We keep hearing from day-care centres that want strength training for their older visitors but have floor space for one machine, not two. I'd like a seated trainer that does a leg press and a rowing pull from the same seat. We'd build about 120 a year. The build cost should stay under €3,500 each, with no more than €15,000 of tooling in total. How it's made and who makes it is up to you.

Users weigh up to 120 kg. The leg load should go from about 50 N for frail people up to 1,200 N, over at least 350 mm of travel. The rowing pull should reach 550 N over at least 380 mm. Staff set the load on the 7 inch touch display we already buy, which has a VESA 75 mount. Many users shuffle, so the step up to the floor of the machine can't be more than 80 mm, and the front edge of the seat should be 400 to 530 mm high. The user needs a stop within reach, and so does the carer. If someone presses it, or the power fails, the machine must stop pulling and must not snap back at them.

It lives indoors on flat floors. In use it may take up 2,000 mm of length at most. It has to go through a door with 800 mm clear width and weigh less than 130 kg, so two carers can move it to another room. If it needs power, there's an earthed 100 V wall socket, and please stay within 600 W. It has to meet ISO 20957-1 for training equipment.

# The design

**What the feet and hands ask for**

1. **Load cases.** The regular leg load is 1,200 N square on the plate. I allow 2,000 N for a user who shoves the plate hard against its end stop. The hands pull 550 to 680 N. Seat, backrest and deck each take 1,200 N, but their frame must be worked out anew for 2.5 times that, 3,000 N: the shove alone puts 2,000 N into the backrest.

**Guiding the feet**

2. **A plate on a four-bar linkage.**
   - A carriage on a floor rail loses. The feet push about 0.6 m above it, so 1,200 N makes 720 N m, or 3.6 kN on each end of a 200 mm carriage. The rail also lies where users step.
   - A single swinging arm loses because it would tip the feet by the full 42° of its swing.
   - Two uprights of 574 mm and a guide link of 502 mm hold the plate's lean within 4° over the stroke. The travel is 2 × 574 × sin 21° = 411 mm.

3. **Upright walls.** At the front stop, 2,000 N × 0.574 m = 1,148 N m, or 574 N m for each upright and 549 N m at the hub's surface. A 31.75 mm tube with a 4.8 mm wall (section modulus 2,400 mm³) sees 229 MPa, against 355 MPa for S355. A 2.4 mm wall would see 363 MPa and yield. The guide link carries no such moment and keeps 2.4 mm. Fatigue of the hub's welds, under the rope's one-sided pull, is still to be worked out.

**One load for two exercises**

4. **A motor, not weights.** Pushing 1,200 N over 350 mm is 420 J. A stack that rises 0.6 m would need 71 kg, over half the mass limit, and its steps and inertia suit a 50 N setting badly. A servo motor sets any load from the display.

5. **One rope, one motor.** Two load units would double the dearest bought parts, so the cost aim decides this. The rope runs from the hand lever round a pulley on the right upright, under the deck and onto a drum behind the seat post. Either movement draws it out. While the user rows, the rope holds the plate on its rear stop.

6. **Motor and ratio.**
   - Belts of 24 to 90 and 20 to 60 teeth give 11.25:1.
   - 5.3 N m × 11.25 × 0.9 / 0.045 m gives about 1,200 N of rope continuously. The peak is 2,100 N for seconds.
   - At the start of the press the rope's arm about the pivot is 384 mm and the push's is about 430 mm, so 1,200 N needs about 1,340 N of rope. The rope's arm grows to 680 mm, and the need falls to about 1,020 N.
   - A load cell and a drum encoder let the controller level the load.
   - For rowing, 1,200 N × 0.41 m / 0.895 m = 550 N at the grips.

7. **Rope.** The 4.5 mm 7 x 19 rope breaks at 14.3 kN, 6.8 times the peak. ISO 20957-1 asks for 6.

**Pivots in welded frames**

8. **Self-aligning, PTFE-lined bearings.** Rigid bearings would need frames machined as a whole. Spherical plain bearings accept the scatter of weldments and need no grease. Where an axis has two bearings, one is held and the other slides; the guide link's foot has a single one, which slides. The hub seats are bored after welding. The lower bearings have a 25 mm bore, the upper ones 20 mm.

9. **Stops under the cowl.** Arms on the hubs carry strikers that swing between rubber buffers, so no tube closes on a stop where a hand could be. A small hydraulic absorber takes the plate's fall in the last 4° before the rear stop.

**A floor low enough to shuffle onto**

10. **Flat base.** Tubes no deeper than 35 mm form the base. Rope and switch leads pass through bushes in the cross members instead of over them. The treads end up 62 mm above the floor. Two wheels at the front hang 2.5 mm clear until the rear is lifted.

11. **Seat.** It stands on one post on the spine. A stay ties the backrest to a rear hoop, so the push of the legs goes into the frame behind the user's back.

**When someone presses stop**

12. **No holding brake.** The user must always be able to drive the train backward. Two latching buttons in series, one by the seat and one above the display, cut the drive's torque. Its dynamic brake still resists a quick push or pull. A one-way clutch lets a spiral spring wind up slack rope, and two springs take the lever home.

**Making it at 120 a year**

- Frame, links, lever and seat: sawn, coped and bent steel tube with laser-cut plates, welded and powder coated. This needs jigs but no stamping dies.
- Hubs, shafts, stop pins and drum: turned.
- Deck, footplate and box: laser-cut and folded sheet.
- Cowls: vacuum-formed ABS with routed slots. Injection moulds this large would break the tooling budget.
- Winch side plates: laser-cut aluminium with bored bearing seats.
- Buffers: moulded rubber. Pads: routed plywood, moulded foam and vinyl-coated cloth.
- Bought: motor, drive, belts and wheels, clutch, rewind spring, load cell, bearings, pulleys, absorber, display, stop buttons and made-up rope.

**Leads**

- Mains stays inside the box: inlet with fuse and filter, switch, terminal block, and a relay ahead of the drive. Tray, hood and panels are each earthed.
- Nothing above 24 V leaves the box. The stop buttons have M12 plugs and the display an M8 plug, so a button and the display can't be crossed. The two buttons may be swapped.

**Assembly and service**

1. Weld and coat the base; fit rivet nuts, bushes, feet and wheels.
2. Build the load unit on its tray, bolt it down and thread the rope from the front.
3. Fit the deck, then the lever with its stops and springs.
4. Slip the rear cowl over the uprights and put both in together. Lay the rope in its slot and fit the side pulley behind it.
5. Fit guide link, footplate and front cowl; connect the rope to the lever.
6. Fit seat, pads, display and treads. Plug in the leads and slide the hood on last. For service it comes off to the rear after six screws, and its earth lead is unplugged.

**Check against the brief**

The model that follows still lacks the relief spring, return damper, pulley guard, higher belt ratio and drive power limit asked for here, and its seat frame and deck are not yet worked out for 3,000 N; all six hold up its release.

- Leg load 1,200 N: met in motion, as the peak of 2,100 N exceeds the 1,340 N of rope needed. As a long hold over the last 2 × 574 × sin 18° = 355 mm it is to be tested: arms of 477 and 503 mm ask for 1,140 N of rope at most, only 5% below a continuous pull that rests on a guessed 90% for the belts. Missed as a long hold at the very start, where 1,340 N of rope exceeds the continuous 1,200 N: the belts' ratio must rise to at least 11.25 × 1,340 / 1,200 = 12.6:1.
- Leg load 50 N: missed at the start, where the weight of plate and links (27 N m / 0.43 m = 63 N) and the rewind spring (18 N) make 81 N. A spring near the rear stop must carry 31 N of it; its rate, stroke and seat have to be worked out, then to be tested.
- Rowing 550 N: met in motion, with 2,100 N × 0.41 m / 0.895 m = 960 N for seconds. As a long hold, the 550 N at the start of the pull has no margin on the guessed 90% and needs the higher ratio too; it rises toward 680 N at the end.
- Travel: met, 411 mm for the plate (350 asked) and 433 mm at the grips (380 asked).
- User of 120 kg: missed until the walls of seat frame and rear hoop and the deck's sheet are worked out for 3,000 N; then to be tested on seat, backrest and deck.
- Step: met, 62 mm of 80 mm. Seat front: met, about 476 mm, within 400 to 530 mm.
- Length: met, about 1,820 mm of 2,000 mm with the plate fully forward and 1,760 mm at rest.
- Door: met, 707 mm wide for 800 mm.
- Mass: estimated at 115 kg, to be weighed.
- 100 V and 600 W: not shown. Winding in at its full 750 W, the motor alone exceeds 600 W, so the drive needs a power limit; it is to be worked out, then tested.
- Display: met, VESA 75.
- Stop within reach: met, one button by the user's left grip and one about 1,030 mm above the floor for the carer.
- Stop and power failure: missed, as the plate can still snap back. The motor's pull ends, leaving about 20 N from the rewind spring in the rope, and the plate returns onto its absorber, except from the last 7° of its stroke. There it is over centre and rests on the front buffer until the motor pulls again. Springs draw the lever home, away from the user, with about 9 to 15 N at the grips. An empty plate falls back with 14 J, at √(2 × 14 J / 12 kg) = 1.5 m/s, so a one-way damper must slow the links' whole return; its force, stroke and mounts have to be worked out. How softly it then returns is to be tested, and whether the motor makes up the load that the damper takes off the feet in training.
- ISO 20957-1: the rope meets its factor; the rest is to be tested. Where the rope runs onto the side pulley, fingers can be drawn in, so it needs a guard. Slots that end 8 mm ahead of the uprights at their front stop would trap a finger, and a full shove squeezes the buffers besides. The slots are therefore so long that 25 mm stays open between their ends and uprights, guide link and lever, even with the 7 mm of rubber on the stop pins squeezed flat, which lets the uprights swing 7 / 100 rad = 4° further.
- Build cost and tooling: not costed; parts, frame and tooling must be quoted against €3,500 and €15,000 before release. The single motor, the jig-welded frame and the formed cowls serve it.

design.py (build123d, millimetres) builds the pieces and their assembly, and ends with product, the parts list, where each made piece names the folder of its shop programs. Its other words: bodies: what moves as one, the first standing still; joins: how the copies of a body hold; joints: a tree, each at 0 in the pose drawn; stops: copies that meet at the end of a range; loops: pins that close a linkage; couples: gears, screws, belts and cables; followers: pushed along until they touch; springs: their two ends; cables: drawn only; order: each copy with the way it comes from, and how far; show: about six seconds of the product at work; carries: the load of its use; yearly: how many are made in a year; spec: the ratings, loads, sizes and flows of such a product; drives: what moves each axis; tools: tool points with their payload. Part 1 of 5:

FILE: design.py
"""Seated leg press and rowing trainer. x runs toward the footplate, y to the user's left; every axis lies along y."""
import functools
from math import acos, asin, atan2, cos, degrees, dist, hypot, pi, radians, sin, sqrt, tan

from build123d import *


# ---------------------------------------------------------------- stock
PLATE, THICK_PLATE, STRIP = 4.76, 6.35, 3.04
TUBE, TUBE_WALL, BOW_WALL = 34.925, 2.4, 3.2  # the bow carries the lever's moment
SMALL_TUBE, SMALL_WALL, GRIP_WALL = 25.4, 2, 3.2
EDGE_BREAK = 0.3  # on the cut edges of sheet and plate
FIT_UP = 0.1  # left in a saddle for the weld
PITCH = {3: 0.5, 4: 0.7, 5: 0.8, 6: 1, 8: 1.25, 10: 1.5, 14: 2}
TAP_DRILL = {3: 2.5, 4: 3.3, 5: 4.2, 6: 5, 8: 6.8, 10: 8.5}
CLEAR = {3: 3.4, 4: 4.5, 5: 5.5, 6: 6.6, 8: 9, 10: 10.5}
CLINCH = {3: (4.2, 6.3, 1.5), 4: (5.4, 7.9, 2)}  # self-clinching nuts: hole, body, height

# ---------------------------------------------------------------- base
BASE_Y, BASE_Z, FRONT_X, REAR_X, HOOP_Z, BOW_R, HOOP_R = 325, 40, 1071, -555, 586, 120, 105
TOP = BASE_Z + TUBE / 2
BUTT_X = 120  # bow and hoop meet under the deck
SPINE_W, SPINE_WALL, SPINE_ENDS = 50.8, 3.2, (-397, 1045)  # a plug closes its rear end
CROSS_W, CROSS_H, CROSS_WALL, CROSS_END = 38.1, 25.4, 2.1, 319
CROSS_X = (-378, -170, -88, 222, 535, 765, 888)
CROSS_Z = TOP - CROSS_H / 2
ROPE_Y, ROPE_D = -224, 4.5  # 7 x 19 of grade 1960 breaks at 14.3 kN, 6.8 times the peak pull; ISO 20957-1 asks 6
LEAD_Y, BUSH_D, BUSH_BORE = 55, 14, 11  # bushed ways through the cross members, for the rope and the home switches' leads
CROSS_NUTS, RIVET_NUT = (183, 278), (7, 12, 6)  # M5 rivet nuts: hole, length, thread
SIDE_NUT_SUNK = 0.4  # rivet nuts in the round side tubes
FOOT_X, FOOT_D, FOOT_H, FOOT_STEM = (-432, 361, 857), 50, 8.5, 24
FOOT_BOSS_D, FOOT_BOSS_H, SPIGOT_D, SPIGOT_L, SPIGOT_HOLE = 28, 9, 16, 11, 16.5
WHEEL_D, WHEEL_W, WHEEL_GAP, WHEEL_REACH, WHEEL_Y, WHEEL_Z, FORK_H = 65, 26, 29, 54, 196, 35, 26
DISPLAY_ARM_Y, ARM_HOLE, HOOP_LEAD_X = 200, 22.5, (-240, -275)

# ---------------------------------------------------------------- deck and treads
DECK_T, DECK_REAR, DECK_FRONT, DECK_EAR, DECK_LIP, DECK_R = 3.42, -107, 528, 570, 11, 17.5
DECK_TOP = TOP + DECK_T
DECK_SCREW_X, DECK_NOTCH, DECK_CAP = (-20, 430), (0, 49, 20), (18, 6)
DECK_PLAY, PACKING_T, DECK_HOLE, DECK_WASHER = 1.25, 1.5, 6.6, (5.3, 15, 1.2)  # room over each side tube, which a rubber washer takes up, and round each screw
TREAD_T, TREAD_GAP, TREAD_FRONT, TREAD_NOTCH, TREAD_R = 1, 5, 524, (492, 226), 3
RAMP_TREAD_W, RAMP_TREAD_START, RAMP_TREAD_ARC = 384, 5, 37
REST_T, REST_R, REST_GAP = 2.28, 3.5, 0.5  # the cowl's ramp gives onto a steel rest under the rower's feet
REST_FLANGE, REST_WAIST, REST_FOOT = (190, 25), (40, 60), 22  # half widths, and depths down its leg
REST_HOLES = (120, (30, 90))  # for the screws that hold it while it is deburred: from the middle of its face, and down its leg

# ---------------------------------------------------------------- axes
LINK_PIVOT, LINK_L, LINK_LEAN, LINK_Y, LINK_RANGE = (910, 95), 574, -3.3, 121, (-20, 22)
GUIDE_PIVOT, GUIDE_L, GUIDE_LEAN = (1006, 170), 502, -3.5
LEVER_PIVOT, LEVER_LEAN, LEVER_Y, LEVER_RANGE = (630, 95), -10, 290, (-28, 0)


def along(origin, lean, length, ahead=0):
    """(x, z) at a length along a line that leans forward from upright, and a distance ahead of it."""
    s, c = sin(radians(lean)), cos(radians(lean))
    return origin[0] + length * s + ahead * c, origin[1] + length * c - ahead * s


def polar(origin, angle, length):
    return origin[0] + length * cos(radians(angle)), origin[1] + length * sin(radians(angle))


def less(point, origin):
    return point[0] - origin[0], point[1] - origin[1]


LINK_TOP, GUIDE_TOP = along(LINK_PIVOT, LINK_LEAN, LINK_L), along(GUIDE_PIVOT, GUIDE_LEAN, GUIDE_L)

# ---------------------------------------------------------------- pivots
# Each axis runs on two self-aligning bearings. The right one is held between circlips; the left one, and that under the guide link, slide on their shafts and take up the weldments' scatter.
LOWER_BEARING, UPPER_BEARING = (25, 42, 20, 16, 35.5), (20, 35, 16, 12, 29)  # ISO 12240-1 GE 25 and GE 20: bore, outside, widths of inner and outer ring, ball
LOWER_HUB_D, UPPER_HUB_D, HUB_WALL, LOWER_BAR, UPPER_BAR = 50.8, 41.275, 6.35, 25.4, 20.637
LOWER_GAP, GUIDE_GAP = SPINE_W, 156  # between the lugs
LINK_GAP, UPPER_GAP = 2 * LINK_Y + LOWER_GAP, 2 * (LINK_Y - GUIDE_GAP / 2 - PLATE)
HUB_GAP, SPACER_PLAY, MOUTH_RELIEF, JOURNAL_RUN = 2.4, 0.2, 0.2, 4  # a sliding bearing has the gap between hub and lug to either side
LOWER_INSET, LINK_INSET, UPPER_INSET = LOWER_GAP / 2, 16.5, 13.5  # from a lug to its bearing's middle
CIRCLIP = {25: (23.9, 1.3, 1.2), 20: (19, 1.3, 1.2)}  # DIN 471: groove, its width, and the ring's thickness
BORE_CIRCLIP = {47: (49.5, 1.85, 1.75), 42: (44.5, 1.85, 1.75), 35: (37, 1.6, 1.5)}  # DIN 472, likewise
END_PLAY, SLIP, LEAD_IN, END_THREAD = 0.1, 0.03, 0.5, 18
CAP_D, CAP_H = 24, 14
SEAT_GRIP, STRETCH = 0.02, 1.03  # N7 seats for the bearings' outer rings; rubber sleeves are stretched on

# ---------------------------------------------------------------- links and lever
LINK_D, TIE_D, TIE_AT = 31.75, 28.575, 383
LINK_WALL, TIE_WALL, UPRIGHT_WALL = 2.4, 3.2, 4.8  # the uprights take a full push against their stop, and the cross tube the twist from the pulley
SADDLE_LAND = 2.7  # a saddle's tips are cut back by this
LEVER_WALL, KNEE_AT, ARCH_TOP, ARCH_R = 3.2, 375, (574, 889), 100
SOCKET_D, SOCKET_WALL, SOCKET_TOP, ARCH_START = 41.275, 3, 150, 28  # the arch's raw tube enters with 0.35 of play
PLUG_WELD_D, PLUG_WELDS_AT = 12, (66, 128)  # four plug welds a leg, in its flanks, so that no weld lies where it is bent most
HORN_Y, HORN_LEAN, HORN_L = 177, 25, 197
GRIP_D, LEVER_GRIP_L, SEAT_GRIP_L, GRIP_RIB = 33, 172, 142, 15
ROPE_LUG_D, ROPE_LUG_HOLE, ROPE_LUG_Z, ROPE_LUG_PROUD = 22.225, 22.5, 778, 2
CLEVIS_H, CLEVIS_T, CLEVIS_ENDS, CLEVIS_PIN, CLEVIS_SLOT = 22.225, 15.875, (-11, 36), 26, (15, 6.35)  # the slot: its floor and width
CLEVIS_BUSH, SHOULDER, SHOULDER_PILOT = (12, 14, 15), (12, 25, 10, 16), 8.5  # ISO 3547 bush on an ISO 7379 screw: shoulder and thread, each diameter and length
EYE_D, EYE_BORE, EYE_T, EYE_SHANK, EYE_L = 16, 6.4, 6.3, 7.5, 99

# ---------------------------------------------------------------- stops and lugs
# No tube meets a stop. An arm on each hub carries a striker, which swings between two buffers under the closed part of the cowl, out of a finger's reach from the slots.
STOP_PIN_D, BUFFER_L, BUFFER_REACH = 22.225, 46, 18
BUFFER_OUTLINE = [(-16, 16, 14), (4, 16, 10), (BUFFER_REACH, 12, 2)]  # one half, from the pin toward the striker
STRIKER_T, STRIKER_W, LINK_STRIKER, LEVER_STRIKER = 22.225, 44.45, (86, 142), (99, 125)  # their ends, from the pivot
LINK_ARM_LEAN, LINK_ARM_T, LINK_STOP_R = -65, 12.7, 100
LEVER_ARM_LEAN, LEVER_ARM_T, LEVER_STOP_R = LEVER_LEAN + 90, 7.94, sum(LEVER_STRIKER) / 2
LINK_ARM = [(41, -33, 30), (STRIKER_T / 2, LINK_STRIKER[0])]  # one half, about the pivot
LEVER_ARM = [(SOCKET_D / 2 + FIT_UP, 80), (28, 80, 3), (LEVER_STRIKER[0], STRIKER_T / 2), (LEVER_STRIKER[0], -STRIKER_T / 2), (58, -34, 20), (47, -80, 9), (26, -80, 9), (8, -18), (SOCKET_D / 2 + FIT_UP, 0)]
LINK_STOPS, LEVER_STOPS = ([along(pivot, lean + turn, r, way * (STRIKER_T / 2 + BUFFER_REACH)) for turn, way in zip(ends, (-1, 1))]
                           for pivot, lean, r, ends in ((LINK_PIVOT, LINK_ARM_LEAN, LINK_STOP_R, LINK_RANGE), (LEVER_PIVOT, LEVER_ARM_LEAN, LEVER_STOP_R, LEVER_RANGE)))
LINK_HOME, LEVER_HOME = along(LINK_PIVOT, LINK_ARM_LEAN + LINK_RANGE[0], 106, -7), along(LEVER_PIVOT, LEVER_LEAN, 45)
HOME_GAP, HOME_L = 1, 36  # set by the switch's thread and lock nut
STOP_CHEEK, STOP_CHEEK_WINDOWS = [(787, 32, 3), (866, 32, 3), (881, 206, 17), (843, 206, 17), (787, 112, 20)], [((842, 130), 34)]
LINK_LUG, LINK_LUG_WINDOWS = [(748, TOP), (907, TOP), (938, 92, 22), (916, 128, 18), (796, 128, 8), (748, 72, 5)], [((850, 93), 44), ((800, 88), 34)]
GUIDE_LUG, GUIDE_LUG_WINDOWS = [(955, 34, 4), (1041, 34, 4), (1024, 187, 16), (955, 187, 10)], [((1002, 86), 38), ((1002, 130), 26)]

# ---------------------------------------------------------------- the links' shock absorber and the lever's return springs
ABSORBER_X, ABSORBER, ABSORBER_ROD, ABSORBER_TIP = 777, (14, 1.5, 66), (4.8, 38), (10, 5)  # body: thread, pitch, length; rod and tip: diameter, length
ABSORBER_STROKE, ABSORBER_SPARE, ABSORBER_BUSH_L, ABSORBER_THREAD, ABSORBER_RELIEF = 12.5, 3, 45, 20, 15  # the buffer stops the striker before the rod bottoms, even when the rope squeezes it
SPRING_EAR, SPRING_HOLE = [(-11, 0), (11, 0), (9, 22, 8), (-9, 22, 8)], (13, 7)  # hole: height, diameter
SPRING_HOOK, SPRING_HOOK_HOLE = (37, -69), 8.5  # in the tail of the lever's stop arm
SPRING_WIRE, SPRING_D, HOOK_SEAT, HOOK_LEG = 3, 22, 1.6, 8
SPRING_ENDS = [(CROSS_X[4] + CROSS_W / 2 + SPRING_HOLE[0], CROSS_Z), along(LEVER_PIVOT, LEVER_LEAN, *SPRING_HOOK[::-1])]

# ---------------------------------------------------------------- pulleys
PULLEY_D, PULLEY_PITCH_D, PULLEY_W, PULLEY_GAP, PULLEY_RIBS = 100, 90, 20, 26, 8
PULLEY_AT, STUB_D, FORK_W, FORK_REACH, FORK_R = 496, 25.4, 26, 52.5, 3  # the fork's bridge keeps the rope in its groove
FORK_STUD, FORK_WASHER = (65, 16), (10.5, 20, 2)  # the stud's length, and how far it stands out
KEEPER_D, KEEPER_L, KEEPER_R, KEEPER_HOLE = 6.35, 32, 55, 6.6
SIDE_PULLEY = along(LINK_PIVOT, LINK_LEAN, PULLEY_AT)
GUIDE_PULLEY, GUIDE_KEEPER_ANGLE = (682, CROSS_Z + PULLEY_PITCH_D / 2), -26
PULLEY_CHEEK = [(545, TOP), (782, TOP), (782, 70, 4), (735, 75, 10), (700, 110, 25), (668, 110, 20), (640, 70, 20), (555, 68, 4)]

# ---------------------------------------------------------------- footplate: n is ahead of the rail's middle plane, u up along it
PLATE_ORIGIN, PLATE_LEAN, RAIL_D, RAIL_WALL, RAIL_Y, RAIL_H, RAIL_R = (767, 535), 14, 19.05, 1.6, 205, 394, 32
SHEET_T, SHEET_HALF, SHEET_H, SHEET_R, HEEL = 2.66, 208, 348, 3, 34
HEEL_ROD_D, HEEL_R, HEEL_NOTCH = 9.525, 19, 7  # a round rod edges the heel lip
HEEL_HALF = SHEET_HALF - HEEL_ROD_D
PLATE_TREAD = (380, 310)
OUTER_BRACKET = [(-RAIL_D / 2, 212), (72, 217, 12), (104, 160, 25), (98, 116, 15), (-RAIL_D / 2, 92)]
INNER_BRACKET = [(-RAIL_D / 2, 219), (193, 206, 22), (193, 170, 13), (-RAIL_D / 2, 60)]

# ---------------------------------------------------------------- seat
SEAT_Z, SEAT_TILT, BACK_ORIGIN, BACK_RECLINE = 403, 6, (-190, 460), 15
SEAT_OUTLINE = [(-138, 162, 40), (40, 199, 400), (241, 199, 55)]
BACK_OUTLINE = [(0, 172, 50), (300, 218, 380), (552, 95, 135)]
BOARD_T, FOAM_T, VINYL_T, PAD_EDGE, WRAP, BOARD_EDGE = 12, 38, 1, 24, 20, 3
PAD_SEAM = (32, 3, 1.5, 60)  # the crease of the seam round a pad's face: from the edge, width of its floor, depth, and lean of its sides
SEAT_BARS, BACK_BARS, BAR_L, BAR_BOLT_Y, SEAT_STRIP_W = (-70, 130), (90, 380), 240, 90, 44
GUSSET, GUSSET_OFFSET = (84, 46, 8), 15  # under the seat strips, beside their screws: reach, depth at the beam and at the tip
T_NUT = (22, 1.5, 10, 11.5)  # flange, its thickness, barrel, height
BEAM_W, BEAM_H, BEAM_WALL, BEAM_FRONT, BACK_POST_TOP = 31.75, 50.8, 2.1, 165, 420
POST_W, POST_WALL, POST_X, POST_LEAN = 31.75, 3.2, -42, 3
POST_FOOT, POST_FOOT_T, POST_BOLT_X = (-106, -1, 45), 9.53, (-93, -13)
POST_BUSH_D, POST_BUSH_HOLE = 22.225, 22.5  # tapped bushes, welded through both walls of the spine
STAY_REAR, STAY_Z, STAY_BOLT_X, STAY_BOLT_PITCH, CHEEK_GAP = -597, HOOP_Z + TUBE / 2 + 0.5 + BEAM_H / 2, -579, 26, 33
SLEEVE_D, SLEEVE_HOLE, BAR_ACCESS = 14.287, 14.5, 16  # no bolt squeezes a hollow tube: the stay has sleeves, and the back bars are open over their screws
CLIPS_AT, CLIP_H = (-20, 70), 5  # along the beam, for the stop button's lead
HOOP_CHEEK = [(-599, 571, 8), (-523, 571, 8), (-523, 612, 10), (-560, 657, 10), (-599, 657, 8)]
GRIP_CROSS_X, GRIP_Y, GRIP_RISE, GRIP_REACH, GRIP_R = -153, 246, 14, 198, 50
GRIP_SADDLE = [(-26, 0, 4), (-26, -20, 10), (-16, -48, 6), (24, -48, 6), (32, -9, 3), (0, -9), (0, 0)]  # about the grip tube, on each side of the beam
STOP_BRACKET, STOP_TILT, STOP_HOLE, STOP_DEPTH = (102, 205, 52, 44), 45, 22.5, 42  # inner end, bend, sloping leg, width: the button looks up beside the seat; hole to IEC 60947-5-1
TOP_STOP_Y, ARM_GROMMET_AT, ARM_GROMMET_HOLE = 122, 30, 8  # a second stop button stands over the display
DISPLAY_FOOT, DISPLAY_YAW, DISPLAY_RECLINE, DISPLAY = (-187, 302, 868), 16, 45, (106, 196, 14)
VESA, VESA_PLATE, DISPLAY_SOCKET, ARM_D, ARM_WALL, ARM_R, ARM_RISE, ARM_NECK, ARM_SUNK = 75, 92, 7, 22.225, 2.4, 66, 110, 90, 8  # VESA 75

# ---------------------------------------------------------------- cowls: the sizes are those of the inside, heights above their rim
COWL_WALL, COWL_Z = 2.7, DECK_TOP + 0.1
COWL_HALF, COWL_FRONT, COWL_CORNER, COWL_DRAFT = 319, 1068, 117, 5
COWL_SHOULDER, COWL_TOP, COWL_BEVEL, COWL_BLEND, COWL_SKIRT = 113, 152, 55, 16, 30
RAMP_X, RAMP_ANGLE, RAMP_R = 532, 48, 130
TOWER_REAR, TOWER_FRONT, TOWER_TOP, TOWER_IN, TOWER_OUT = 529, 825, 196, 238, 342
TOWER_REAR_LEAN, TOWER_FRONT_LEAN, TOWER_DRAFT, TOWER_R, TOWER_BEVEL, TOWER_EDGE = 10, 29, 3, 48, (24, 6), 8
BOSS_W, BOSS_TOP, BOSS_PROUD, BOSS_EDGE, BOSS_ROOT, TOWER_ROOT = 44, 54, 9, 3.5, 5, 9
HUMP, HUMP_R = ((835, 912, 941), 15), 50
SEAM_X, TONGUE_X, SEAM = 860, 944, 1
LINK_SLOT, GUIDE_SLOT, ROPE_SLOT, LEVER_SLOT = (770, 1004, 46), (922, 1057, 44), (698, 874, 11), (480, 658, 50)  # 25 stays open for a finger at the ends of all but the rope's slot, even with the stop buffers squeezed flat
LIP, LIP_DRAFT = 4, 57
TAB_W, TAB_R, TAB_FOOT, TAB_DROP, TAB_REACH, TAB_HOLE, SKIRT_TAB_H, SKIRT_SCREW_Z = 20, 4.8, 24, 103, 30, 19, 32, 77
TOWER_PLATE_H, TOWER_SCREW_Y, COWL_SCREW, COWL_HOLE = 58, 255, 5, 6.6  # the plate closes the foot of the lever's slot, and stays 35 from the lever at a full pull
TOWER_PLATE = [(247, 0.9), (322, 0.9), (322, TOWER_PLATE_H, 3), (250, TOWER_PLATE_H, 3)]
TOWER_FOOT = (TOWER_REAR - (COWL_Z - TOP) * tan(radians(TOWER_REAR_LEAN)), TOP)
LEVER_LUG = [(TOWER_FOOT[0] + PLATE / cos(radians(TOWER_REAR_LEAN)), TOP), (782, TOP), (782, 72, 5), (762, 100, 20), (714, 208, 17), (686, 204, 17), (611, 150, 10), (596, 98, 12),
             (*along(TOWER_FOOT, TOWER_REAR_LEAN, TOWER_PLATE_H - 8, PLATE), 5)]
LEVER_LUG_WINDOWS = [((690, 122), 60), ((572, 80), 24)]
TOP_TABS = [(888, s, LINK_GAP / 2 + THICK_PLATE) for s in (-1, 1)] + [(972, s, LOWER_GAP / 2 + THICK_PLATE) for s in (-1, 1)] + [(811, 1, LINK_GAP / 2 + THICK_PLATE)]

# ---------------------------------------------------------------- box
BOX_REAR, BOX_FRONT, BOX_RIGHT, BOX_LEFT, BOX_TOP, BOX_BEVEL = -406, -128, -290, 195, 293, 28
TRAY_T, HOOD_T, HOOD_R, PANEL_T, PANEL_R, PANEL_FLANGE, PANEL_SCREW = 3.42, 1.21, 1.6, 1.21, 1.6, 20, 12
FRONT_FLANGE, FRONT_SCREW, FRONT_SEAM = 28, 20, 0.5  # the front panel's flanges lie inside the hood and the end panels
FLOOR = TOP + TRAY_T
PANEL_FOOT_X, PANEL_NOTCH = (-335, -215), (12, 6.5)  # an end panel is screwed from below, and its foot is notched round the tray's screws
HOOD_SCREW_Z, TOP_SCREW_Y, GUARD, GUARD_T = (76, 189), (-186, 91), 34, 3
INTAKES, INTAKE_H = [(-242, -185), (24, 62)], 8
SWITCH_AT, SWITCH_TAB, FRONT_GROMMET, GROMMET_HOLE = (-100, 268), 3.5, (-84, 99), 12
GROMMET_INNER_RIM = 1.25
VENTS = (12, 20, 5, 70, 200)  # count, pitch, width, length, height in the rear wall
INLET_AT, INLET_HOLE, FAN_AT, FAN, FAN_HOLES = (-205, 215), (47.5, 28, 58), (-335, 200), (60, 25), 50  # IEC 60320 C14 inlet
CORD_X, CORD_Y, CORD_D, CORD_BOOT, PIN_SUNK, PLUG_AT = -8, 2, 6.5, 42, 1, (-500, 268, 10)
SOCKET_Z, SOCKET_PLAY = 112, 0.3
STOP_SOCKETS, STOP_PLUG = [(-205, SOCKET_Z), (HOOP_LEAD_X[1], SOCKET_Z)], (12, 44)  # IEC 61076-2-101 M12 for the stop buttons: thread, and the plug's end
DISPLAY_SOCKET_AT, DISPLAY_PLUG = (HOOP_LEAD_X[0], SOCKET_Z), (8, 36)  # IEC 61076-2-104 M8 for the display, so that neither plug enters the other's socket
P_CLIP, MAINS_CLIPS, EARTH_CLIPS = (7, 1.2, 9.5, 11), ((-62, -10, 40), 270), ((-165, -60, 15), 114)  # loop, wall, width, loop over the stud; then y and z of the studs in the front panel
CELL_SLOT = (86, 23)

# ---------------------------------------------------------------- load unit
WINCH_BEARING = (20, 42, 12)  # 6004: bore, outside, width
DRUM_AT, DRUM_PITCH_D, DRUM_D, DRUM_Y, DRUM_HUB = (-322, 200), PULLEY_PITCH_D, 89, (-249, -204), (46, 9)
CELL_AT = (-285, GUIDE_PULLEY[1])  # the rope leaves this pulley for the drum's rear side, so that it is bent the same way throughout
ROPE_MEETS = round(degrees(atan2(*less(DRUM_AT, CELL_AT)[::-1]))) + 90  # the angle round the drum at which it does
GROOVE_PITCH, GROOVE_DEPTH, GROOVE_R, DRUM_KEEPER_R = 5, 1.75, 2.4, 51.3
GROOVE_Y = ROPE_Y + 0.5  # where the rope meets the drum; it runs within 4 degrees of its groove, also with both strokes at once
DRUM_TURN = 220  # the drum is wound on so far past its whole turns; two dead turns stay on it at the end of both strokes
ANCHOR_TURNS, ANCHOR_OFFSET, ANCHOR_SLOT, ANCHOR_R, ANCHOR_POCKET, ANCHOR_SEAT, ROPE_STOP = 3, 25, 5.3, 14, 8.5, 8, (8, 14)  # the stop passes between a pulley's groove and its keeper
DRUM_CHAMFER, CREST_RELIEF = 2, (8, 40)  # no crest of the groove runs out thin: the ends are chamfered, and beside the slot's mouth the crests are milled off, so wide and so far round
LOW_STAGE, HIGH_STAGE = (8, 20, 60, 114, 30, 2.6), (5, 24, 90, 137.3, 25, 1.7)  # HTD pitch, teeth, teeth, centres, belt width, belt back
LOW_BELT_Y, HIGH_BELT_Y, MOTOR_ANGLE = -159, -120, 204
IDLER_AT, IDLER_D, IDLER_SLOT = (-229, 147), 50, (-13, 2)  # on the back of the drum belt's slack side; its slot takes up 6 of belt
LAY_AT = polar(DRUM_AT, 0, LOW_STAGE[3])
MOTOR_AT = polar(LAY_AT, MOTOR_ANGLE, HIGH_STAGE[3])
SIDE_T, SIDE_GAP, OUTER_SIDE_Y = 15.875, 56, -250
INNER_SIDE_Y = OUTER_SIDE_Y + SIDE_GAP
SIDE_OUTLINE = [(-399, FLOOR), (-136, FLOOR), (-136, 284, 3), (-245, 284, 10), (-275, 252, 20), (-360, 252, 25), (-399, 205, 25)]
SIDE_WINDOWS, SHOULDER_D = [((-367, 135), 36), ((-268, 150), 36), ((-326, 104), 16), ((-174, 156), 42), ((-262, 208), 34), ((-212, 254), 38), ((-212, 102), 28)], 36
TIE_RODS, TIE_ROD_D, TIE_SPIGOT, SIDE_SCREW_X = [(-355, 84), (-160, 270), (-158, 112)], 19.05, (14, 15), (-322, -203)
SHAFT_BAR, DRUM_SEAT, ARBOR_SEAT = 25.4, 25, (12, 20, 5)  # arbor seat: diameter, length, flat from the axis
DRUM_KEY, WHEEL_KEY, LAY_KEY, CLUTCH_KEY, RING_KEY = (8, 7, 4, 45), (6, 6, 3.5, 28), (6, 6, 3.5, 32), (6, 4, 2.5, 16), (3, 3, 1.5, 18)  # width, height, depth in the shaft, length
CLUTCH, CLUTCH_SHOULDER, LAY_HUB_D = (20, 47, 19), 40, 28
WHEEL_WIDTH, END_WASHER, TIE_WASHER = LOW_STAGE[4] + 4, (8.4, 24, 2), (8.4, 21, 4)
DISC_D, DISC_T, DISC_BORE, DISC_SLOTS, DISC_SLOT, DISC_SCREW_R = 122, 0.91, 46.2, 60, (51, 58, 2.8), 31
PICKUP_R, PICKUP_SCREW = 66, 13
SPRING_CASE, SPRING_SCREW_R = (70, 19), 42
CELL_NOSE, CELL_HOLE, CELL_SCREW_R, CELL_KEEPER_ANGLE = 24, 26, 21, 200
MOTOR_FACE_Y, MOTOR_FLANGE, MOTOR_PILOT, MOTOR_PCD, MOTOR_L, MOTOR_SHAFT = -91, 110, 95, 130, 186, (19, 45)  # 110 frame servo flange
BRACKET_T, BRACKET_W, BRACKET_R, BRACKET_FOOT, BRACKET_BOLT_X, BRACKET_BOLT_Y, BRACKET_SLOT = 7.94, 116, 12, 55, (-345, -305), -131, 8
DRIVE_AT, DRIVE = (-335, 130), (130, 55, 160)
SUPPLY_AT, SUPPLY = (-225, 122), (51, 78, 28)
RESISTOR_AT, RESISTOR = (-256, -10), (36, 150, 20)
TERMINAL_AT, TERMINAL, POLES, WAYS, WAY = (-168, 85), (30, 52, 20), ("L", "N", "PE", "PE2"), (4, 7), (3.6, 6)  # poles from right to left; ways a pole and their pitch; a way's diameter and depth
RELAY_AT, RELAY = (-212, 47), (34, 22, 45)
EAR, EAR_T = 7, 3  # from a unit's end to its stud, and the ear's thickness
EARTH_AT, FRONT_EARTH_AT, PANEL_EARTH_AT, HOOD_EARTH_AT, STUD_L = (-165, 150), (104, 200), (-186, 160), (0, 252), 12  # earth studs, masked from the coating
PCB_AT, PCB, PCB_HOLE_IN, STANDOFF_L = (-182, -42), (90, 130, 1.6), 5, 12
PLUGS = {"supply": (-36, 46), "drive": (-36, 23), "fan": (-36, 1), "cell": (-36, -21), "pickup": (-36, -43), "home": (36, -42), "display": (36, -10), "top stop": (36, 20), "seat stop": (36, 40)}

LOW = (Align.CENTER, Align.CENTER, Align.MIN)
HIGH = (Align.CENTER, Align.CENTER, Align.MAX)
SIDES = (-1, 1)


# ================================================================ places
def aim(point, way, x=None):
    """A piece's z along a way."""
    way = Vector(way).normalized()
    return Location(Plane(point, x_dir=x or ((1, 0, 0) if abs(way.X) < 1e-6 else Vector(0, 1, 0).cross(way)), z_dir=way))


def axle(xz, y, way=1):
    return aim((xz[0], y, xz[1]), (0, way, 0))


def upright(xz, y, t):
    """A flat piece that is drawn in x and z, with its middle at y."""
    return axle(xz, y + t / 2, -1)


def leaning(xz, lean, y=0):
    return Pos(xz[0], y, xz[1]) * Rot(0, lean, 0)


def spanning(start, end, y=0):
    """A piece's z from one point toward another."""
    return leaning(start, degrees(atan2(*less(end, start))), y)


def to_plate(xz):
    return along((0, 0), -PLATE_LEAN, *less(xz, PLATE_ORIGIN)[::-1])


SEAT = leaning((0, SEAT_Z), -SEAT_TILT)
BACK = leaning(BACK_ORIGIN, 90 - BACK_RECLINE) * Rot(0, 0, 180)
FOOTPLATE = leaning(PLATE_ORIGIN, PLATE_LEAN)
SCREEN = Pos(DISPLAY_FOOT) * Rot(0, 0, DISPLAY_YAW) * Rot(0, 90 - DISPLAY_RECLINE, 0) * Rot(0, 0, 90) * Pos(0, DISPLAY[1] / 2, -DISPLAY[2])
GRIP_CROSS = SEAT * Pos(GRIP_CROSS_X, 0, SMALL_TUBE / 2 - THICK_PLATE)
GRIPS = Pos(GRIP_CROSS.position) * Rot(0, -GRIP_RISE, 0)


def crossing(p, lean_p, q, lean_q):
    """How far along the first of two leaning lines they meet."""
    d = less(q, p)
    return (d[0] * cos(radians(lean_q)) - d[1] * sin(radians(lean_q))) / sin(radians(lean_p - lean_q))


BEAM_AXIS = along((0, SEAT_Z), -SEAT_TILT, -THICK_PLATE - BEAM_H / 2)
BACK_AXIS = along(BACK_ORIGIN, -BACK_RECLINE, 0, -CROSS_H - BEAM_H / 2)
BEAM_REAR = crossing(BEAM_AXIS, 90 - SEAT_TILT, BACK_AXIS, -BACK_RECLINE)
BACK_POST_FOOT = crossing(BACK_AXIS, -BACK_RECLINE, BEAM_AXIS, 90 - SEAT_TILT)
MITRE = (90 + SEAT_TILT - BACK_RECLINE) / 2
POST_L = crossing((POST_X, TOP + POST_FOOT_T), POST_LEAN, along(BEAM_AXIS, -SEAT_TILT, -BEAM_H / 2), 90 - SEAT_TILT)
STAY_L = crossing((STAY_REAR, STAY_Z), 90, along(BACK_AXIS, -BACK_RECLINE, 0, -BEAM_H / 2), -BACK_RECLINE)
STAY_BOLTS = [(STAY_BOLT_X, STAY_Z + s * STAY_BOLT_PITCH / 2) for s in SIDES]
KNEE = along(LEVER_PIVOT, LEVER_LEAN, KNEE_AT)
ROPE_LUG = (KNEE[0] + (ARCH_TOP[0] - KNEE[0]) * (ROPE_LUG_Z - KNEE[1]) / (ARCH_TOP[1] - KNEE[1]), ROPE_LUG_Z)
ROPE_LUG_L = LEVER_Y + TUBE / 2 + ROPE_LUG_PROUD + ROPE_Y - (SHOULDER[1] - SHOULDER_PILOT) / 2
STUB_L = -ROPE_Y - PULLEY_GAP / 2 - STRIP - LINK_Y

BOW_PATH = [(BUTT_X, -BASE_Y, 0), (FRONT_X, -BASE_Y, 0), (FRONT_X, BASE_Y, 0), (BUTT_X, BASE_Y, 0)]
HOOP_PATH = [(x, s * BASE_Y, z) for s in SIDES for x, z in [(BUTT_X, 0), (REAR_X, 0), (REAR_X, HOOP_Z - BASE_Z)][::-s]]
ARCH_PATH = [(p[0] - LEVER_PIVOT[0], s * LEVER_Y, p[1] - LEVER_PIVOT[1]) for s in SIDES for p in [along(LEVER_PIVOT, LEVER_LEAN, ARCH_START), KNEE, ARCH_TOP][::-s]]
RAIL_PATH = [(0, -RAIL_Y, 0), (0, -RAIL_Y, RAIL_H), (0, RAIL_Y, RAIL_H), (0, RAIL_Y, 0)]
HEEL_PATH = [(SHEET_T / 2, s * (HEEL_HALF + HEEL_ROD_D / 2), z) for s in SIDES for z in (LEAD_IN, HEEL + HEEL_ROD_D / 2)[::-s]]
GRIP_PATH = [(GRIP_REACH, -GRIP_Y, 0), (0, -GRIP_Y, 0), (0, GRIP_Y, 0), (GRIP_REACH, GRIP_Y, 0)]
ARM_ROOT = Vector(REAR_X, DISPLAY_ARM_Y, HOOP_Z + TUBE / 2 - ARM_SUNK)
ARM_PATH = [(0, 0, 0), (0, 0, ARM_RISE), *(tuple((SCREEN * Pos(0, 0, -PLATE - back)).position - ARM_ROOT) for back in (ARM_NECK, 0))]


# ================================================================ shared features
def rounded(points, origin=(0, 0)):
    """A flat outline through (x, y) or (x, y, corner radius)."""
    with BuildSketch() as sketch:
        corners = [less(p, origin) for p in points]
        turn = sum(a[0] * b[1] - a[1] * b[0] for a, b in zip(corners, corners[1:] + corners[:1]))
        Polygon(*(corners if turn > 0 else corners[::-1]), align=None)
        for corner, p in zip(corners, points):
            if len(p) > 2 and p[2]:
                fillet(sketch.vertices().sort_by_distance(corner)[0], p[2])
    return sketch.sketch.faces()[0]


def grown(face, by):
    return Face(face.outer_wire().offset_2d(by)) if by else face


def flat_piece(outline, t, holes=()):
    """A plate with round holes, each ((x, y), diameter)."""
    with BuildPart() as plate:
        with BuildSketch():
            add(outline)
            for at, d in holes:
                with Locations(at):
                    Circle(d / 2, mode=Mode.SUBTRACT)
        extrude(amount=t)
    return plate.part


def turned(profile):
    """A body of revolution about z through (diameter, z)."""
    with BuildPart() as body:
        with BuildSketch(Plane.XZ):
            add(rounded([(p[0] / 2, *p[1:]) for p in profile]))
        revolve(axis=Axis.Z)
    return body.part


def ring(bore, d, length, start=0):
    return turned([(bore, start), (d, start), (d, start + length), (bore, start + length)])


def drilled_depth(size, depth):
    return depth + 1.6 * PITCH[size] + 0.2 * size


def thread_hole(size, depth):
    """A blind tapped hole from z = 0 down, with its drill's point."""
    core, tip = TAP_DRILL[size], drilled_depth(size, depth)
    return turned([(0, 0), (size, 0), (size, -depth), (core, -depth), (core, core / 2 * tan(radians(20)) - tip), (0, -tip)])


def bent_tube(points, d, wall, radius):
    with BuildPart() as tube:
        with BuildLine() as path:
            FilletPolyline(*points, radius=radius)
        with BuildSketch(Plane(points[0], z_dir=Vector(points[1]) - Vector(points[0]))):
            Circle(d / 2)
            if wall:
                Circle(d / 2 - wall, mode=Mode.SUBTRACT)
        sweep(path=path.line)
    return tube.part


def box_tube(w, h, wall, start, end, mitres=(0, 0)):
    """Along z, w across x; a mitre moves its cut toward +z on the +x side."""
    with BuildPart() as tube:
        with BuildSketch(Plane.XY.offset(start - w)):
            RectangleRounded(w, h, wall)
            Rectangle(w - 2 * wall, h - 2 * wall, mode=Mode.SUBTRACT)
        extrude(amount=end - start + 2 * w)
        for z, mitre, keep in zip((start, end), mitres, (Keep.TOP, Keep.BOTTOM)):
            split(bisect_by=Plane((0, 0, z), z_dir=(-sin(radians(mitre)), 0, cos(radians(mitre)))), keep=keep)
    return tube.part


def saddle_tip(d, mate):
    """From the mate's axis to the sawn end of a tube that is coped onto it."""
    return round(sqrt(mate ** 2 - d ** 2) / 2 + SADDLE_LAND, 1)


def coped_tube(d, wall, length, first, second=None):
    """Along z, between the axes of the tubes that it sits on; these lie along y."""
    with BuildPart() as tube:
        start = saddle_tip(d, first)
        add(ring(d - 2 * wall, d, length - start - (saddle_tip(d, second) if second else 0), start))
        for z, mate in ((0, first), (length, second)):
            if mate:
                with Locations((0, 0, z)):
                    Cylinder(mate / 2 + FIT_UP, 2 * d, rotation=(90, 0, 0), mode=Mode.SUBTRACT)
    return tube.part


def folded(points, t, r):
    """The section of a sheet whose outer face runs through the points, turning left at each."""
    ways = [(Vector(b) - Vector(a)).normalized() for a, b in zip(points, points[1:])]
    inward = [Vector(-w.Y, w.X) for w in ways]
    mitres = [inward[0], *((a + b) / (1 + a.dot(b)) for a, b in zip(inward, inward[1:])), inward[-1]]
    ends = (0, len(points) - 1)
    outer = [(*p, 0 if k in ends else r + t) for k, p in enumerate(points)]
    inner = [(p[0] + m.X * t, p[1] + m.Y * t, 0 if k in ends else r) for k, (p, m) in enumerate(zip(points, mitres))]
    return rounded(outer + inner[::-1])


def bore_at(point, way, d, depth):
    """A cutter that enters at a point, going that way."""
    return Solid.make_cylinder(d / 2, depth, Plane(point, z_dir=way))


def pierced(blank, holes):
    with BuildPart() as piece:
        add(blank)
        add([bore_at(*h) for h in holes], mode=Mode.SUBTRACT)
    return piece.part


def keyway(key, d, z):
    """The cutter for a sunk keyway on the +x side of a shaft."""
    with BuildPart() as cutter:
        with BuildSketch(Plane((d / 2 - key[2], 0, z), x_dir=(0, 0, 1), z_dir=(1, 0, 0))):
            SlotOverall(key[3], key[0])
        extrude(amount=key[1])
    return cutter.part


def run_out(key):
    """A keyway that is centred on a shaft's end, so that a square-ended key bears all along."""
    return (*key[:3], 2 * key[3] + key[0])


def hub_keyway(key, d):
    """From the axis to the bottom of a hub's keyway."""
    return d / 2 + key[1] - key[2] + 0.3


# ================================================================ base
def foot_holes(low, high):
    """Holes in the side tubes between two x: (entry, way, diameter, depth)."""
    return [((x, s * BASE_Y, -TUBE / 2), (0, 0, 1), SPIGOT_HOLE, 9) for x in FOOT_X if low < x < high for s in SIDES]


# the rivet nuts' holes are drilled in the welded base, from one jig
HOOP_NUT_HOLES, BOW_NUT_HOLES = ([((x, s * (BASE_Y + TUBE / 2), 0), (0, -s, 0), RIVET_NUT[0], 5) for s in SIDES] for x in DECK_SCREW_X)
CROSS_NUT_HOLES = [((0, CROSS_H / 2, y), (0, -1, 0), RIVET_NUT[0], 4) for y in CROSS_NUTS]
BOW_HOLES = foot_holes(BUTT_X, FRONT_X)
HOOP_HOLES = foot_holes(REAR_X, BUTT_X) + [((REAR_X, DISPLAY_ARM_Y, HOOP_Z - BASE_Z + TUBE / 2), (0, 0, -1), ARM_HOLE, 15),
                                           *(((x, BASE_Y - TUBE / 2, 0), (0, 1, 0), GROMMET_HOLE, 8) for x in HOOP_LEAD_X)]
SPINE_HOLES = [((0, TUBE / 2, x), (0, -1, 0), POST_BUSH_HOLE, TUBE) for x in (*POST_BOLT_X, ABSORBER_X)]
CROSS_HOLES = [((-CROSS_W / 2, 0, y), (1, 0, 0), BUSH_D, CROSS_W) for y in (-ROPE_Y, LEAD_Y)]


def make_front_bow():
    return pierced(bent_tube(BOW_PATH, TUBE, BOW_WALL, BOW_R), BOW_HOLES + BOW_NUT_HOLES)


def make_rear_hoop():
    return pierced(bent_tube(HOOP_PATH, TUBE, TUBE_WALL, HOOP_R), HOOP_HOLES + HOOP_NUT_HOLES)


def make_spine():
    return pierced(box_tube(SPINE_W, TUBE, SPINE_WALL, *SPINE_ENDS), SPINE_HOLES)


def make_cross_member():
    """Along z from the spine to the side tube, with its top toward +y."""
    with BuildPart() as member:
        add(pierced(box_tube(CROSS_W, CROSS_H, CROSS_WALL, SPINE_W / 2, CROSS_END), CROSS_HOLES + CROSS_NUT_HOLES))
        with Locations((0, BASE_Z - CROSS_Z, BASE_Y)):
            Cylinder(TUBE / 2 + FIT_UP, 2 * CROSS_W, rotation=(0, 90, 0), mode=Mode.SUBTRACT)
    return member.part


def make_foot_boss():
    return turned([(10, -FOOT_BOSS_H), (FOOT_BOSS_D, -FOOT_BOSS_H), (FOOT_BOSS_D, 0), (SPIGOT_D, 0), (SPIGOT_D, SPIGOT_L - 1), (SPIGOT_D - 2, SPIGOT_L), (10, SPIGOT_L)])


def make_post_bush():
    return ring(10, POST_BUSH_D, TUBE)


def make_absorber_bush():
    """Welded through both walls of the spine, and tapped at the top."""
    relief = ABSORBER_BUSH_L - ABSORBER_THREAD
    return turned([(ABSORBER_RELIEF, 0), (POST_BUSH_D, 0), (POST_BUSH_D, ABSORBER_BUSH_L), (ABSORBER[0], ABSORBER_BUSH_L), (ABSORBER[0], relief), (ABSORBER_RELIEF, relief)])


def make_wheel_fork():
    """About the wheel's axle."""
    rise = BASE_Z - WHEEL_Z
    with BuildSketch() as outline:
        with Locations((-WHEEL_REACH, rise)):
            with Locations(Rot(0, 0, -degrees(atan2(rise, WHEEL_REACH)))):
                with Locations((saddle_tip(FORK_H, TUBE), 0)):
                    Rectangle(hypot(rise, WHEEL_REACH) - saddle_tip(FORK_H, TUBE), FORK_H, align=(Align.MIN, Align.CENTER))
            Circle(TUBE / 2, mode=Mode.SUBTRACT)
        Circle(FORK_H / 2)
    return flat_piece(outline.sketch, PLATE, [((0, 0), 8.5)])


def lug(outline, pivot, bolts, home=(), windows=(), t=THICK_PLATE):
    holes = [(p, CLEAR[10]) for p in bolts] + [(p, 8) for p in home] + list(windows)
    return flat_piece(rounded(outline, pivot), t, [(less(p, pivot), d) for p, d in holes])


def make_lever_lug():
    return lug(LEVER_LUG, LEVER_PIVOT, [LEVER_PIVOT, *LEVER_STOPS], [LEVER_HOME], LEVER_LUG_WINDOWS)


def make_link_lug():
    return lug(LINK_LUG, LINK_PIVOT, [LINK_PIVOT], windows=LINK_LUG_WINDOWS)


def make_guide_lug():
    return lug(GUIDE_LUG, GUIDE_PIVOT, [GUIDE_PIVOT], windows=GUIDE_LUG_WINDOWS)


def make_stop_cheek():
    """One on each side of the spine; they carry the links' buffers."""
    return lug(STOP_CHEEK, LINK_PIVOT, LINK_STOPS, [LINK_HOME], STOP_CHEEK_WINDOWS, PLATE)


def make_spring_ear():
    return flat_piece(rounded(SPRING_EAR), PLATE, [((0, SPRING_HOLE[0]), SPRING_HOLE[1])])


def make_pulley_cheek():
    return flat_piece(rounded(PULLEY_CHEEK, GUIDE_PULLEY), PLATE, [((0, 0), CLEAR[10]), (polar((0, 0), GUIDE_KEEPER_ANGLE, KEEPER_R), KEEPER_HOLE)])


def make_keeper_pin():
    with BuildPart() as pin:
        Cylinder(KEEPER_D / 2, KEEPER_L, align=LOW)
    return pin.part


def make_hoop_cheek():
    """Straddles the hoop's top bar, about its axis."""
    centre = (REAR_X, HOOP_Z)
    with BuildSketch() as outline:
        add(rounded(HOOP_CHEEK, centre))
        with Locations((0, -TUBE / 2)):
            SlotCenterToCenter(TUBE, TUBE + 2 * FIT_UP, rotation=90, mode=Mode.SUBTRACT)
    return flat_piece(outline.sketch, PLATE, [(less(p, centre), CLEAR[8]) for p in STAY_BOLTS])


def angle_tab(first, second, angle, hole_at, w=TAB_W, d=COWL_SCREW):
    """An angle whose outer corner is the y axis; the first leg lies along -x on z = 0, and the second, with the hole, is turned up by the angle."""
    with BuildPart() as tab:
        extrude(Plane.XZ * folded([(-first, 0), (0, 0), polar((0, 0), angle, second)], PLATE, TAB_R), w / 2, both=True)
        x, z = polar((0, 0), angle, hole_at)
        add(bore_at((x, 0, z), (-sin(radians(angle)), 0, cos(radians(angle))), d, PLATE), mode=Mode.SUBTRACT)
    return tab.part


def skirt_hole(lean):
    return (SKIRT_SCREW_Z - TOP) / cos(radians(lean))


def make_top_tab():
    return angle_tab(TAB_DROP, TAB_REACH, 90, TAB_HOLE)


def make_skirt_tab():
    return angle_tab(TAB_FOOT, SKIRT_TAB_H, 90 + COWL_DRAFT, skirt_hole(COWL_DRAFT))


def make_tower_plate():
    """The left one, drawn in y and up the tower's rear wall; the right one is the same turned over."""
    return flat_piece(rounded(TOWER_PLATE), PLATE, [((TOWER_SCREW_Y, skirt_hole(TOWER_REAR_LEAN)), COWL_SCREW)])


# ================================================================ deck and treads
DECK_HALF = BASE_Y + DECK_PLAY + DECK_R + DECK_T
DECK_EDGE_HOLES = [((x, s * DECK_HALF, BASE_Z - TOP), (0, -s, 0), DECK_HOLE, 2 * DECK_T) for x in DECK_SCREW_X for s in SIDES]


def deck_openings():
    """In plan: the notch for the seat post, the cut-back under the cowl, and two screw holes."""
    with BuildSketch() as openings:
        add(rounded([(DECK_REAR - 20, -DECK_NOTCH[1] / 2), (DECK_NOTCH[0], -DECK_NOTCH[1] / 2, DECK_NOTCH[2]), (DECK_NOTCH[0], DECK_NOTCH[1] / 2, DECK_NOTCH[2]), (DECK_REAR - 20, DECK_NOTCH[1] / 2)]))
        add(rounded([(DECK_EAR + 20, 2 - BASE_Y), (DECK_FRONT, 2 - BASE_Y, 3), (DECK_FRONT, BASE_Y - 2, 3), (DECK_EAR + 20, BASE_Y - 2)]))
        with Locations(*[(CROSS_X[3], s * CROSS_NUTS[0]) for s in SIDES]):
            Circle(DECK_HOLE / 2)
    return openings.sketch


def make_deck():
    """Its underside is z = 0; both edges are bent down over the side tubes."""
    with BuildPart() as deck:
        hem = -DECK_R - DECK_LIP
        extrude(Plane.YZ.offset(DECK_REAR) * folded([(DECK_HALF, hem), (DECK_HALF, DECK_T), (-DECK_HALF, DECK_T), (-DECK_HALF, hem)], DECK_T, DECK_R), DECK_EAR - DECK_REAR)
        extrude(deck_openings(), 2 * DECK_T, both=True, mode=Mode.SUBTRACT)
    return pierced(deck.part, DECK_EDGE_HOLES)


def tread(outline):
    """The left one of a pair, notched round the deck screw; the right one is the same turned over."""
    return flat_piece(rounded(outline), TREAD_T, [((CROSS_X[3], CROSS_NUTS[0]), 12)])


def make_rear_tread():
    front = CROSS_X[3] - TREAD_GAP / 2
    return tread([(0, TREAD_GAP / 2, TREAD_R), (front, TREAD_GAP / 2, TREAD_R), (front, BASE_Y, TREAD_R), (0, BASE_Y, TREAD_R)])


def make_front_tread():
    rear = CROSS_X[3] + TREAD_GAP / 2
    return tread([(rear, TREAD_GAP / 2, TREAD_R), (TREAD_FRONT, TREAD_GAP / 2, TREAD_R), (TREAD_FRONT, TREAD_NOTCH[1], TREAD_R), (*TREAD_NOTCH, TREAD_R), (TREAD_NOTCH[0], BASE_Y, 16), (rear, BASE_Y, TREAD_R)])

RAMP_SLOPE = COWL_TOP / sin(radians(RAMP_ANGLE)) - RAMP_R * tan(radians(RAMP_ANGLE / 2))  # the ramp's straight part


def make_ramp_tread():
    """Lies up the ramp along x, and curls down over its brow from x = 0."""
    brow = RAMP_R + COWL_WALL
    with BuildPart() as mat:
        Box(RAMP_SLOPE - RAMP_TREAD_START, RAMP_TREAD_W, TREAD_T, align=(Align.MAX, Align.CENTER, Align.MIN))
        revolve(mat.faces().sort_by(Axis.X)[-1], Axis((0, 0, -brow), (0, 1, 0)), RAMP_TREAD_ARC)
    return mat.part


REST_RISE = COWL_Z - TOP + RAMP_SLOPE * sin(radians(RAMP_ANGLE)) - REST_GAP * cos(radians(RAMP_ANGLE))
REST_FACE, REST_LEG = ((REST_RISE - REST_T * cos(radians(a))) / sin(radians(a)) for a in (RAMP_ANGLE, 90 - RAMP_ANGLE))
REST_EDGE = [REST_FLANGE, (*REST_WAIST, 30), (REST_FOOT, REST_LEG)]
REST_FACE_HOLES, REST_LEG_HOLES = [(-REST_FACE / 2, s * REST_HOLES[0], 0) for s in SIDES], [(0, 0, depth) for depth in REST_HOLES[1]]


def make_foot_rest():
    """Its face lies along -x on z = 0; the top edge turns down into a leg that stands on the spine."""
    with BuildPart() as rest:
        extrude(Plane.XZ * folded([(-REST_FACE, 0), (0, 0), (0, REST_LEG)], REST_T, REST_R), REST_FLANGE[0], both=True)
        half = [(REST_FLANGE[0], 0), *REST_EDGE]
        extrude(Plane.YZ * rounded(half + [(-y, *more) for y, *more in half[::-1]]), REST_FACE, both=True, mode=Mode.INTERSECT)
        add([bore_at(p, way, CLEAR[5], REST_T) for places, way in ((REST_FACE_HOLES, (0, 0, 1)), (REST_LEG_HOLES, (-1, 0, 0))) for p in places], mode=Mode.SUBTRACT)
    return rest.part


# ================================================================ pivots
def bearing_seat(d, bearing, inset):
    """As (diameter, depth under the hub's face): lead-in, mouth, the circlip's groove, seat and shoulder."""
    seat, mouth, (groove, w, _) = bearing[1] - SEAT_GRIP, bearing[1] + MOUTH_RELIEF, BORE_CIRCLIP[bearing[1]]
    near, far = (inset - HUB_GAP + s * bearing[3] / 2 for s in SIDES)
    return [(mouth + 2 * LEAD_IN, 0), (mouth, LEAD_IN), (mouth, near - w), (groove, near - w), (groove, near), (seat, near), (seat, far), (d - 2 * HUB_WALL, far)]


def hub(d, gap, bearing, inset, seats):
    """With a seat at the +z end, or one at each end."""
    half, seat = gap / 2 - HUB_GAP, bearing_seat(d, bearing, inset)
    other = seat if seats == 2 else [(d - 2 * HUB_WALL, 0)]
    return turned([(d, half), *((x, half - z) for x, z in seat), *((x, z - half) for x, z in other[::-1]), (d, -half)])


def end_tapped(blank, half, size, depth):
    with BuildPart() as shaft:
        add(blank)
        add([aim((0, 0, s * half), (0, 0, s)) * thread_hole(size, depth) for s in SIDES], mode=Mode.SUBTRACT)
    return shaft.part


def shaft_grooves(gap, bearing, inset):
    """From the shaft's end to the near edge of each circlip's groove."""
    w = CIRCLIP[bearing[0]][1]
    return [z for z in (inset - bearing[2] / 2 - w, inset + bearing[2] / 2) if z < gap / 2]


def journal_length(bearing, inset):
    return inset + bearing[2] / 2 + JOURNAL_RUN


def pivot_shaft(bar, gap, bearing, inset):
    """Both ends are alike, and are bolted to the lugs."""
    d, half, (groove, w, _), journal = bearing[0] - SLIP, gap / 2, CIRCLIP[bearing[0]], journal_length(bearing, inset)
    end = [(0, 0), (d - 2 * LEAD_IN, 0), (d, LEAD_IN), *(p for z in shaft_grooves(gap, bearing, inset) for p in ((d, z), (groove, z), (groove, z + w), (d, z + w)))]
    end += [(d, journal), (bar, journal)] if journal < half else []
    return end_tapped(turned([(x, half - z) for x, z in end] + [(x, z - half) for x, z in end[::-1]]), half, 10, END_THREAD)


LINK_AXLE, LOWER_AXLE = (LINK_GAP, LOWER_BEARING, LINK_INSET), (LOWER_GAP, LOWER_BEARING, LOWER_INSET)
GUIDE_AXLE, UPPER_AXLE = (GUIDE_GAP, UPPER_BEARING, UPPER_INSET), (UPPER_GAP, UPPER_BEARING, UPPER_INSET)


def make_link_hub():
    """One tube under both uprights."""
    return hub(LOWER_HUB_D, *LINK_AXLE, 2)


def make_lower_hub():
    return hub(LOWER_HUB_D, *LOWER_AXLE, 1)


def make_upper_hub():
    return hub(UPPER_HUB_D, *UPPER_AXLE, 1)


def make_guide_hub():
    return hub(UPPER_HUB_D, *GUIDE_AXLE, 2)


def make_link_shaft():
    return pivot_shaft(LOWER_BAR, *LINK_AXLE)


def make_lower_shaft():
    """So short that its tap drill runs right through."""
    return pierced(pivot_shaft(LOWER_BAR, *LOWER_AXLE), [((0, 0, LOWER_GAP / 2), (0, 0, -1), TAP_DRILL[10], LOWER_GAP)])


def make_upper_shaft():
    return pivot_shaft(UPPER_BAR, *UPPER_AXLE)


def make_guide_shaft():
    return pivot_shaft(UPPER_BAR, *GUIDE_AXLE)


def make_stop_pin():
    half = LOWER_GAP / 2
    end = [(STOP_PIN_D, half - 1), (STOP_PIN_D - 2, half), (0, half)]
    return end_tapped(turned(end + [(x, -z) for x, z in end[::-1]]), half, 10, END_THREAD)


def make_stop_buffer():
    """About its pin. The striker comes from +x and lies on some 1000 mm2."""
    with BuildPart() as buffer:
        with BuildSketch():
            add(pad_outline(BUFFER_OUTLINE))
            Circle(STOP_PIN_D / STRETCH / 2, mode=Mode.SUBTRACT)
        extrude(amount=BUFFER_L / 2, both=True)
    return buffer.part


def make_link_stop_arm():
    """Slid to the middle of the link hub, and welded round it on both faces."""
    return flat_piece(rounded(LINK_ARM + [(-x, *more) for x, *more in LINK_ARM[::-1]]), LINK_ARM_T, [((0, 0), LOWER_HUB_D + 2 * FIT_UP)])


def make_lever_stop_arm():
    """About the pivot, ahead of the socket, which it also stiffens; the return spring hooks into its tail."""
    return flat_piece(rounded(LEVER_ARM), LEVER_ARM_T, [((0, 0), LOWER_HUB_D + 2 * FIT_UP), (SPRING_HOOK, SPRING_HOOK_HOLE)])


def striker(ends):
    """Flat bar, along z from the pivot."""
    with BuildPart() as bar:
        with Locations((0, 0, ends[0])):
            Box(STRIKER_T, STRIKER_W, ends[1] - ends[0], align=LOW)
    return bar.part


def make_link_striker():
    return striker(LINK_STRIKER)


def make_lever_striker():
    return striker(LEVER_STRIKER)


# ================================================================ links and footplate
def make_upright():
    return coped_tube(LINK_D, UPRIGHT_WALL, LINK_L, LOWER_HUB_D, UPPER_HUB_D)


def make_guide_link():
    return coped_tube(LINK_D, LINK_WALL, GUIDE_L, LOWER_HUB_D, UPPER_HUB_D)


def make_cross_tube():
    return coped_tube(TIE_D, TIE_WALL, 2 * LINK_Y, LINK_D, LINK_D)


def make_pulley_stub():
    """Takes a 5 mm fillet weld all round."""
    with BuildPart() as stub:
        add(coped_tube(STUB_D, STUB_D / 2, STUB_L, LINK_D))
        add(Pos(0, 0, STUB_L) * thread_hole(10, END_THREAD + 3), mode=Mode.SUBTRACT)
    return stub.part


def fork_leg(reach):
    """From the pulley's axle forward."""
    with BuildSketch() as leg:
        Circle(FORK_W / 2)
        Rectangle(reach, FORK_W, align=(Align.MIN, Align.CENTER))
    return leg.sketch


def make_fork_plate():
    """The fork's inner leg."""
    return flat_piece(fork_leg(FORK_REACH + STRIP), STRIP, [((0, 0), CLEAR[10])])


def make_pulley_fork():
    """The outer leg lies on z = 0, and turns in round the front of the pulley."""
    reach = FORK_REACH - FORK_R
    with BuildPart() as fork:
        add(flat_piece(fork_leg(reach), STRIP, [((0, 0), CLEAR[10])]))
        extrude(Plane.XZ * folded([(reach - 1, 0), (FORK_REACH + STRIP, 0), (FORK_REACH + STRIP, STRIP + PULLEY_GAP)], STRIP, FORK_R), FORK_W / 2, both=True)
    return fork.part


def make_plate_rail():
    return bent_tube(RAIL_PATH, RAIL_D, RAIL_WALL, RAIL_R)


def make_footplate():
    """The back that the brackets stand on is z = 0, and x runs up it; the heel lip is turned toward the user."""
    with BuildPart() as plate:
        extrude(Plane.XZ * folded([(0, HEEL), (0, 0), (SHEET_H, 0)], SHEET_T, SHEET_R), SHEET_HALF, both=True)
        with Locations(*[(0, s * SHEET_HALF, 0) for s in SIDES]):
            Box(2 * HEEL_NOTCH, 2 * HEEL_ROD_D, 3 * HEEL, mode=Mode.SUBTRACT)
        fillet(plate.edges().filter_by(Axis.X).group_by(Axis.Z)[-1], HEEL_R - HEEL_ROD_D / 2)
    return plate.part


def make_heel_rod():
    return bent_tube(HEEL_PATH, HEEL_ROD_D, None, HEEL_R)


def make_plate_tread():
    with BuildSketch() as outline:
        RectangleRounded(*PLATE_TREAD[::-1], 20)
    return flat_piece(outline.sketch, TREAD_T)


def make_outer_bracket():
    return flat_piece(rounded(OUTER_BRACKET), PLATE, [(to_plate(LINK_TOP), CLEAR[10])])


def make_inner_bracket():
    return flat_piece(rounded(INNER_BRACKET), PLATE, [(to_plate(p), CLEAR[10]) for p in (LINK_TOP, GUIDE_TOP)])
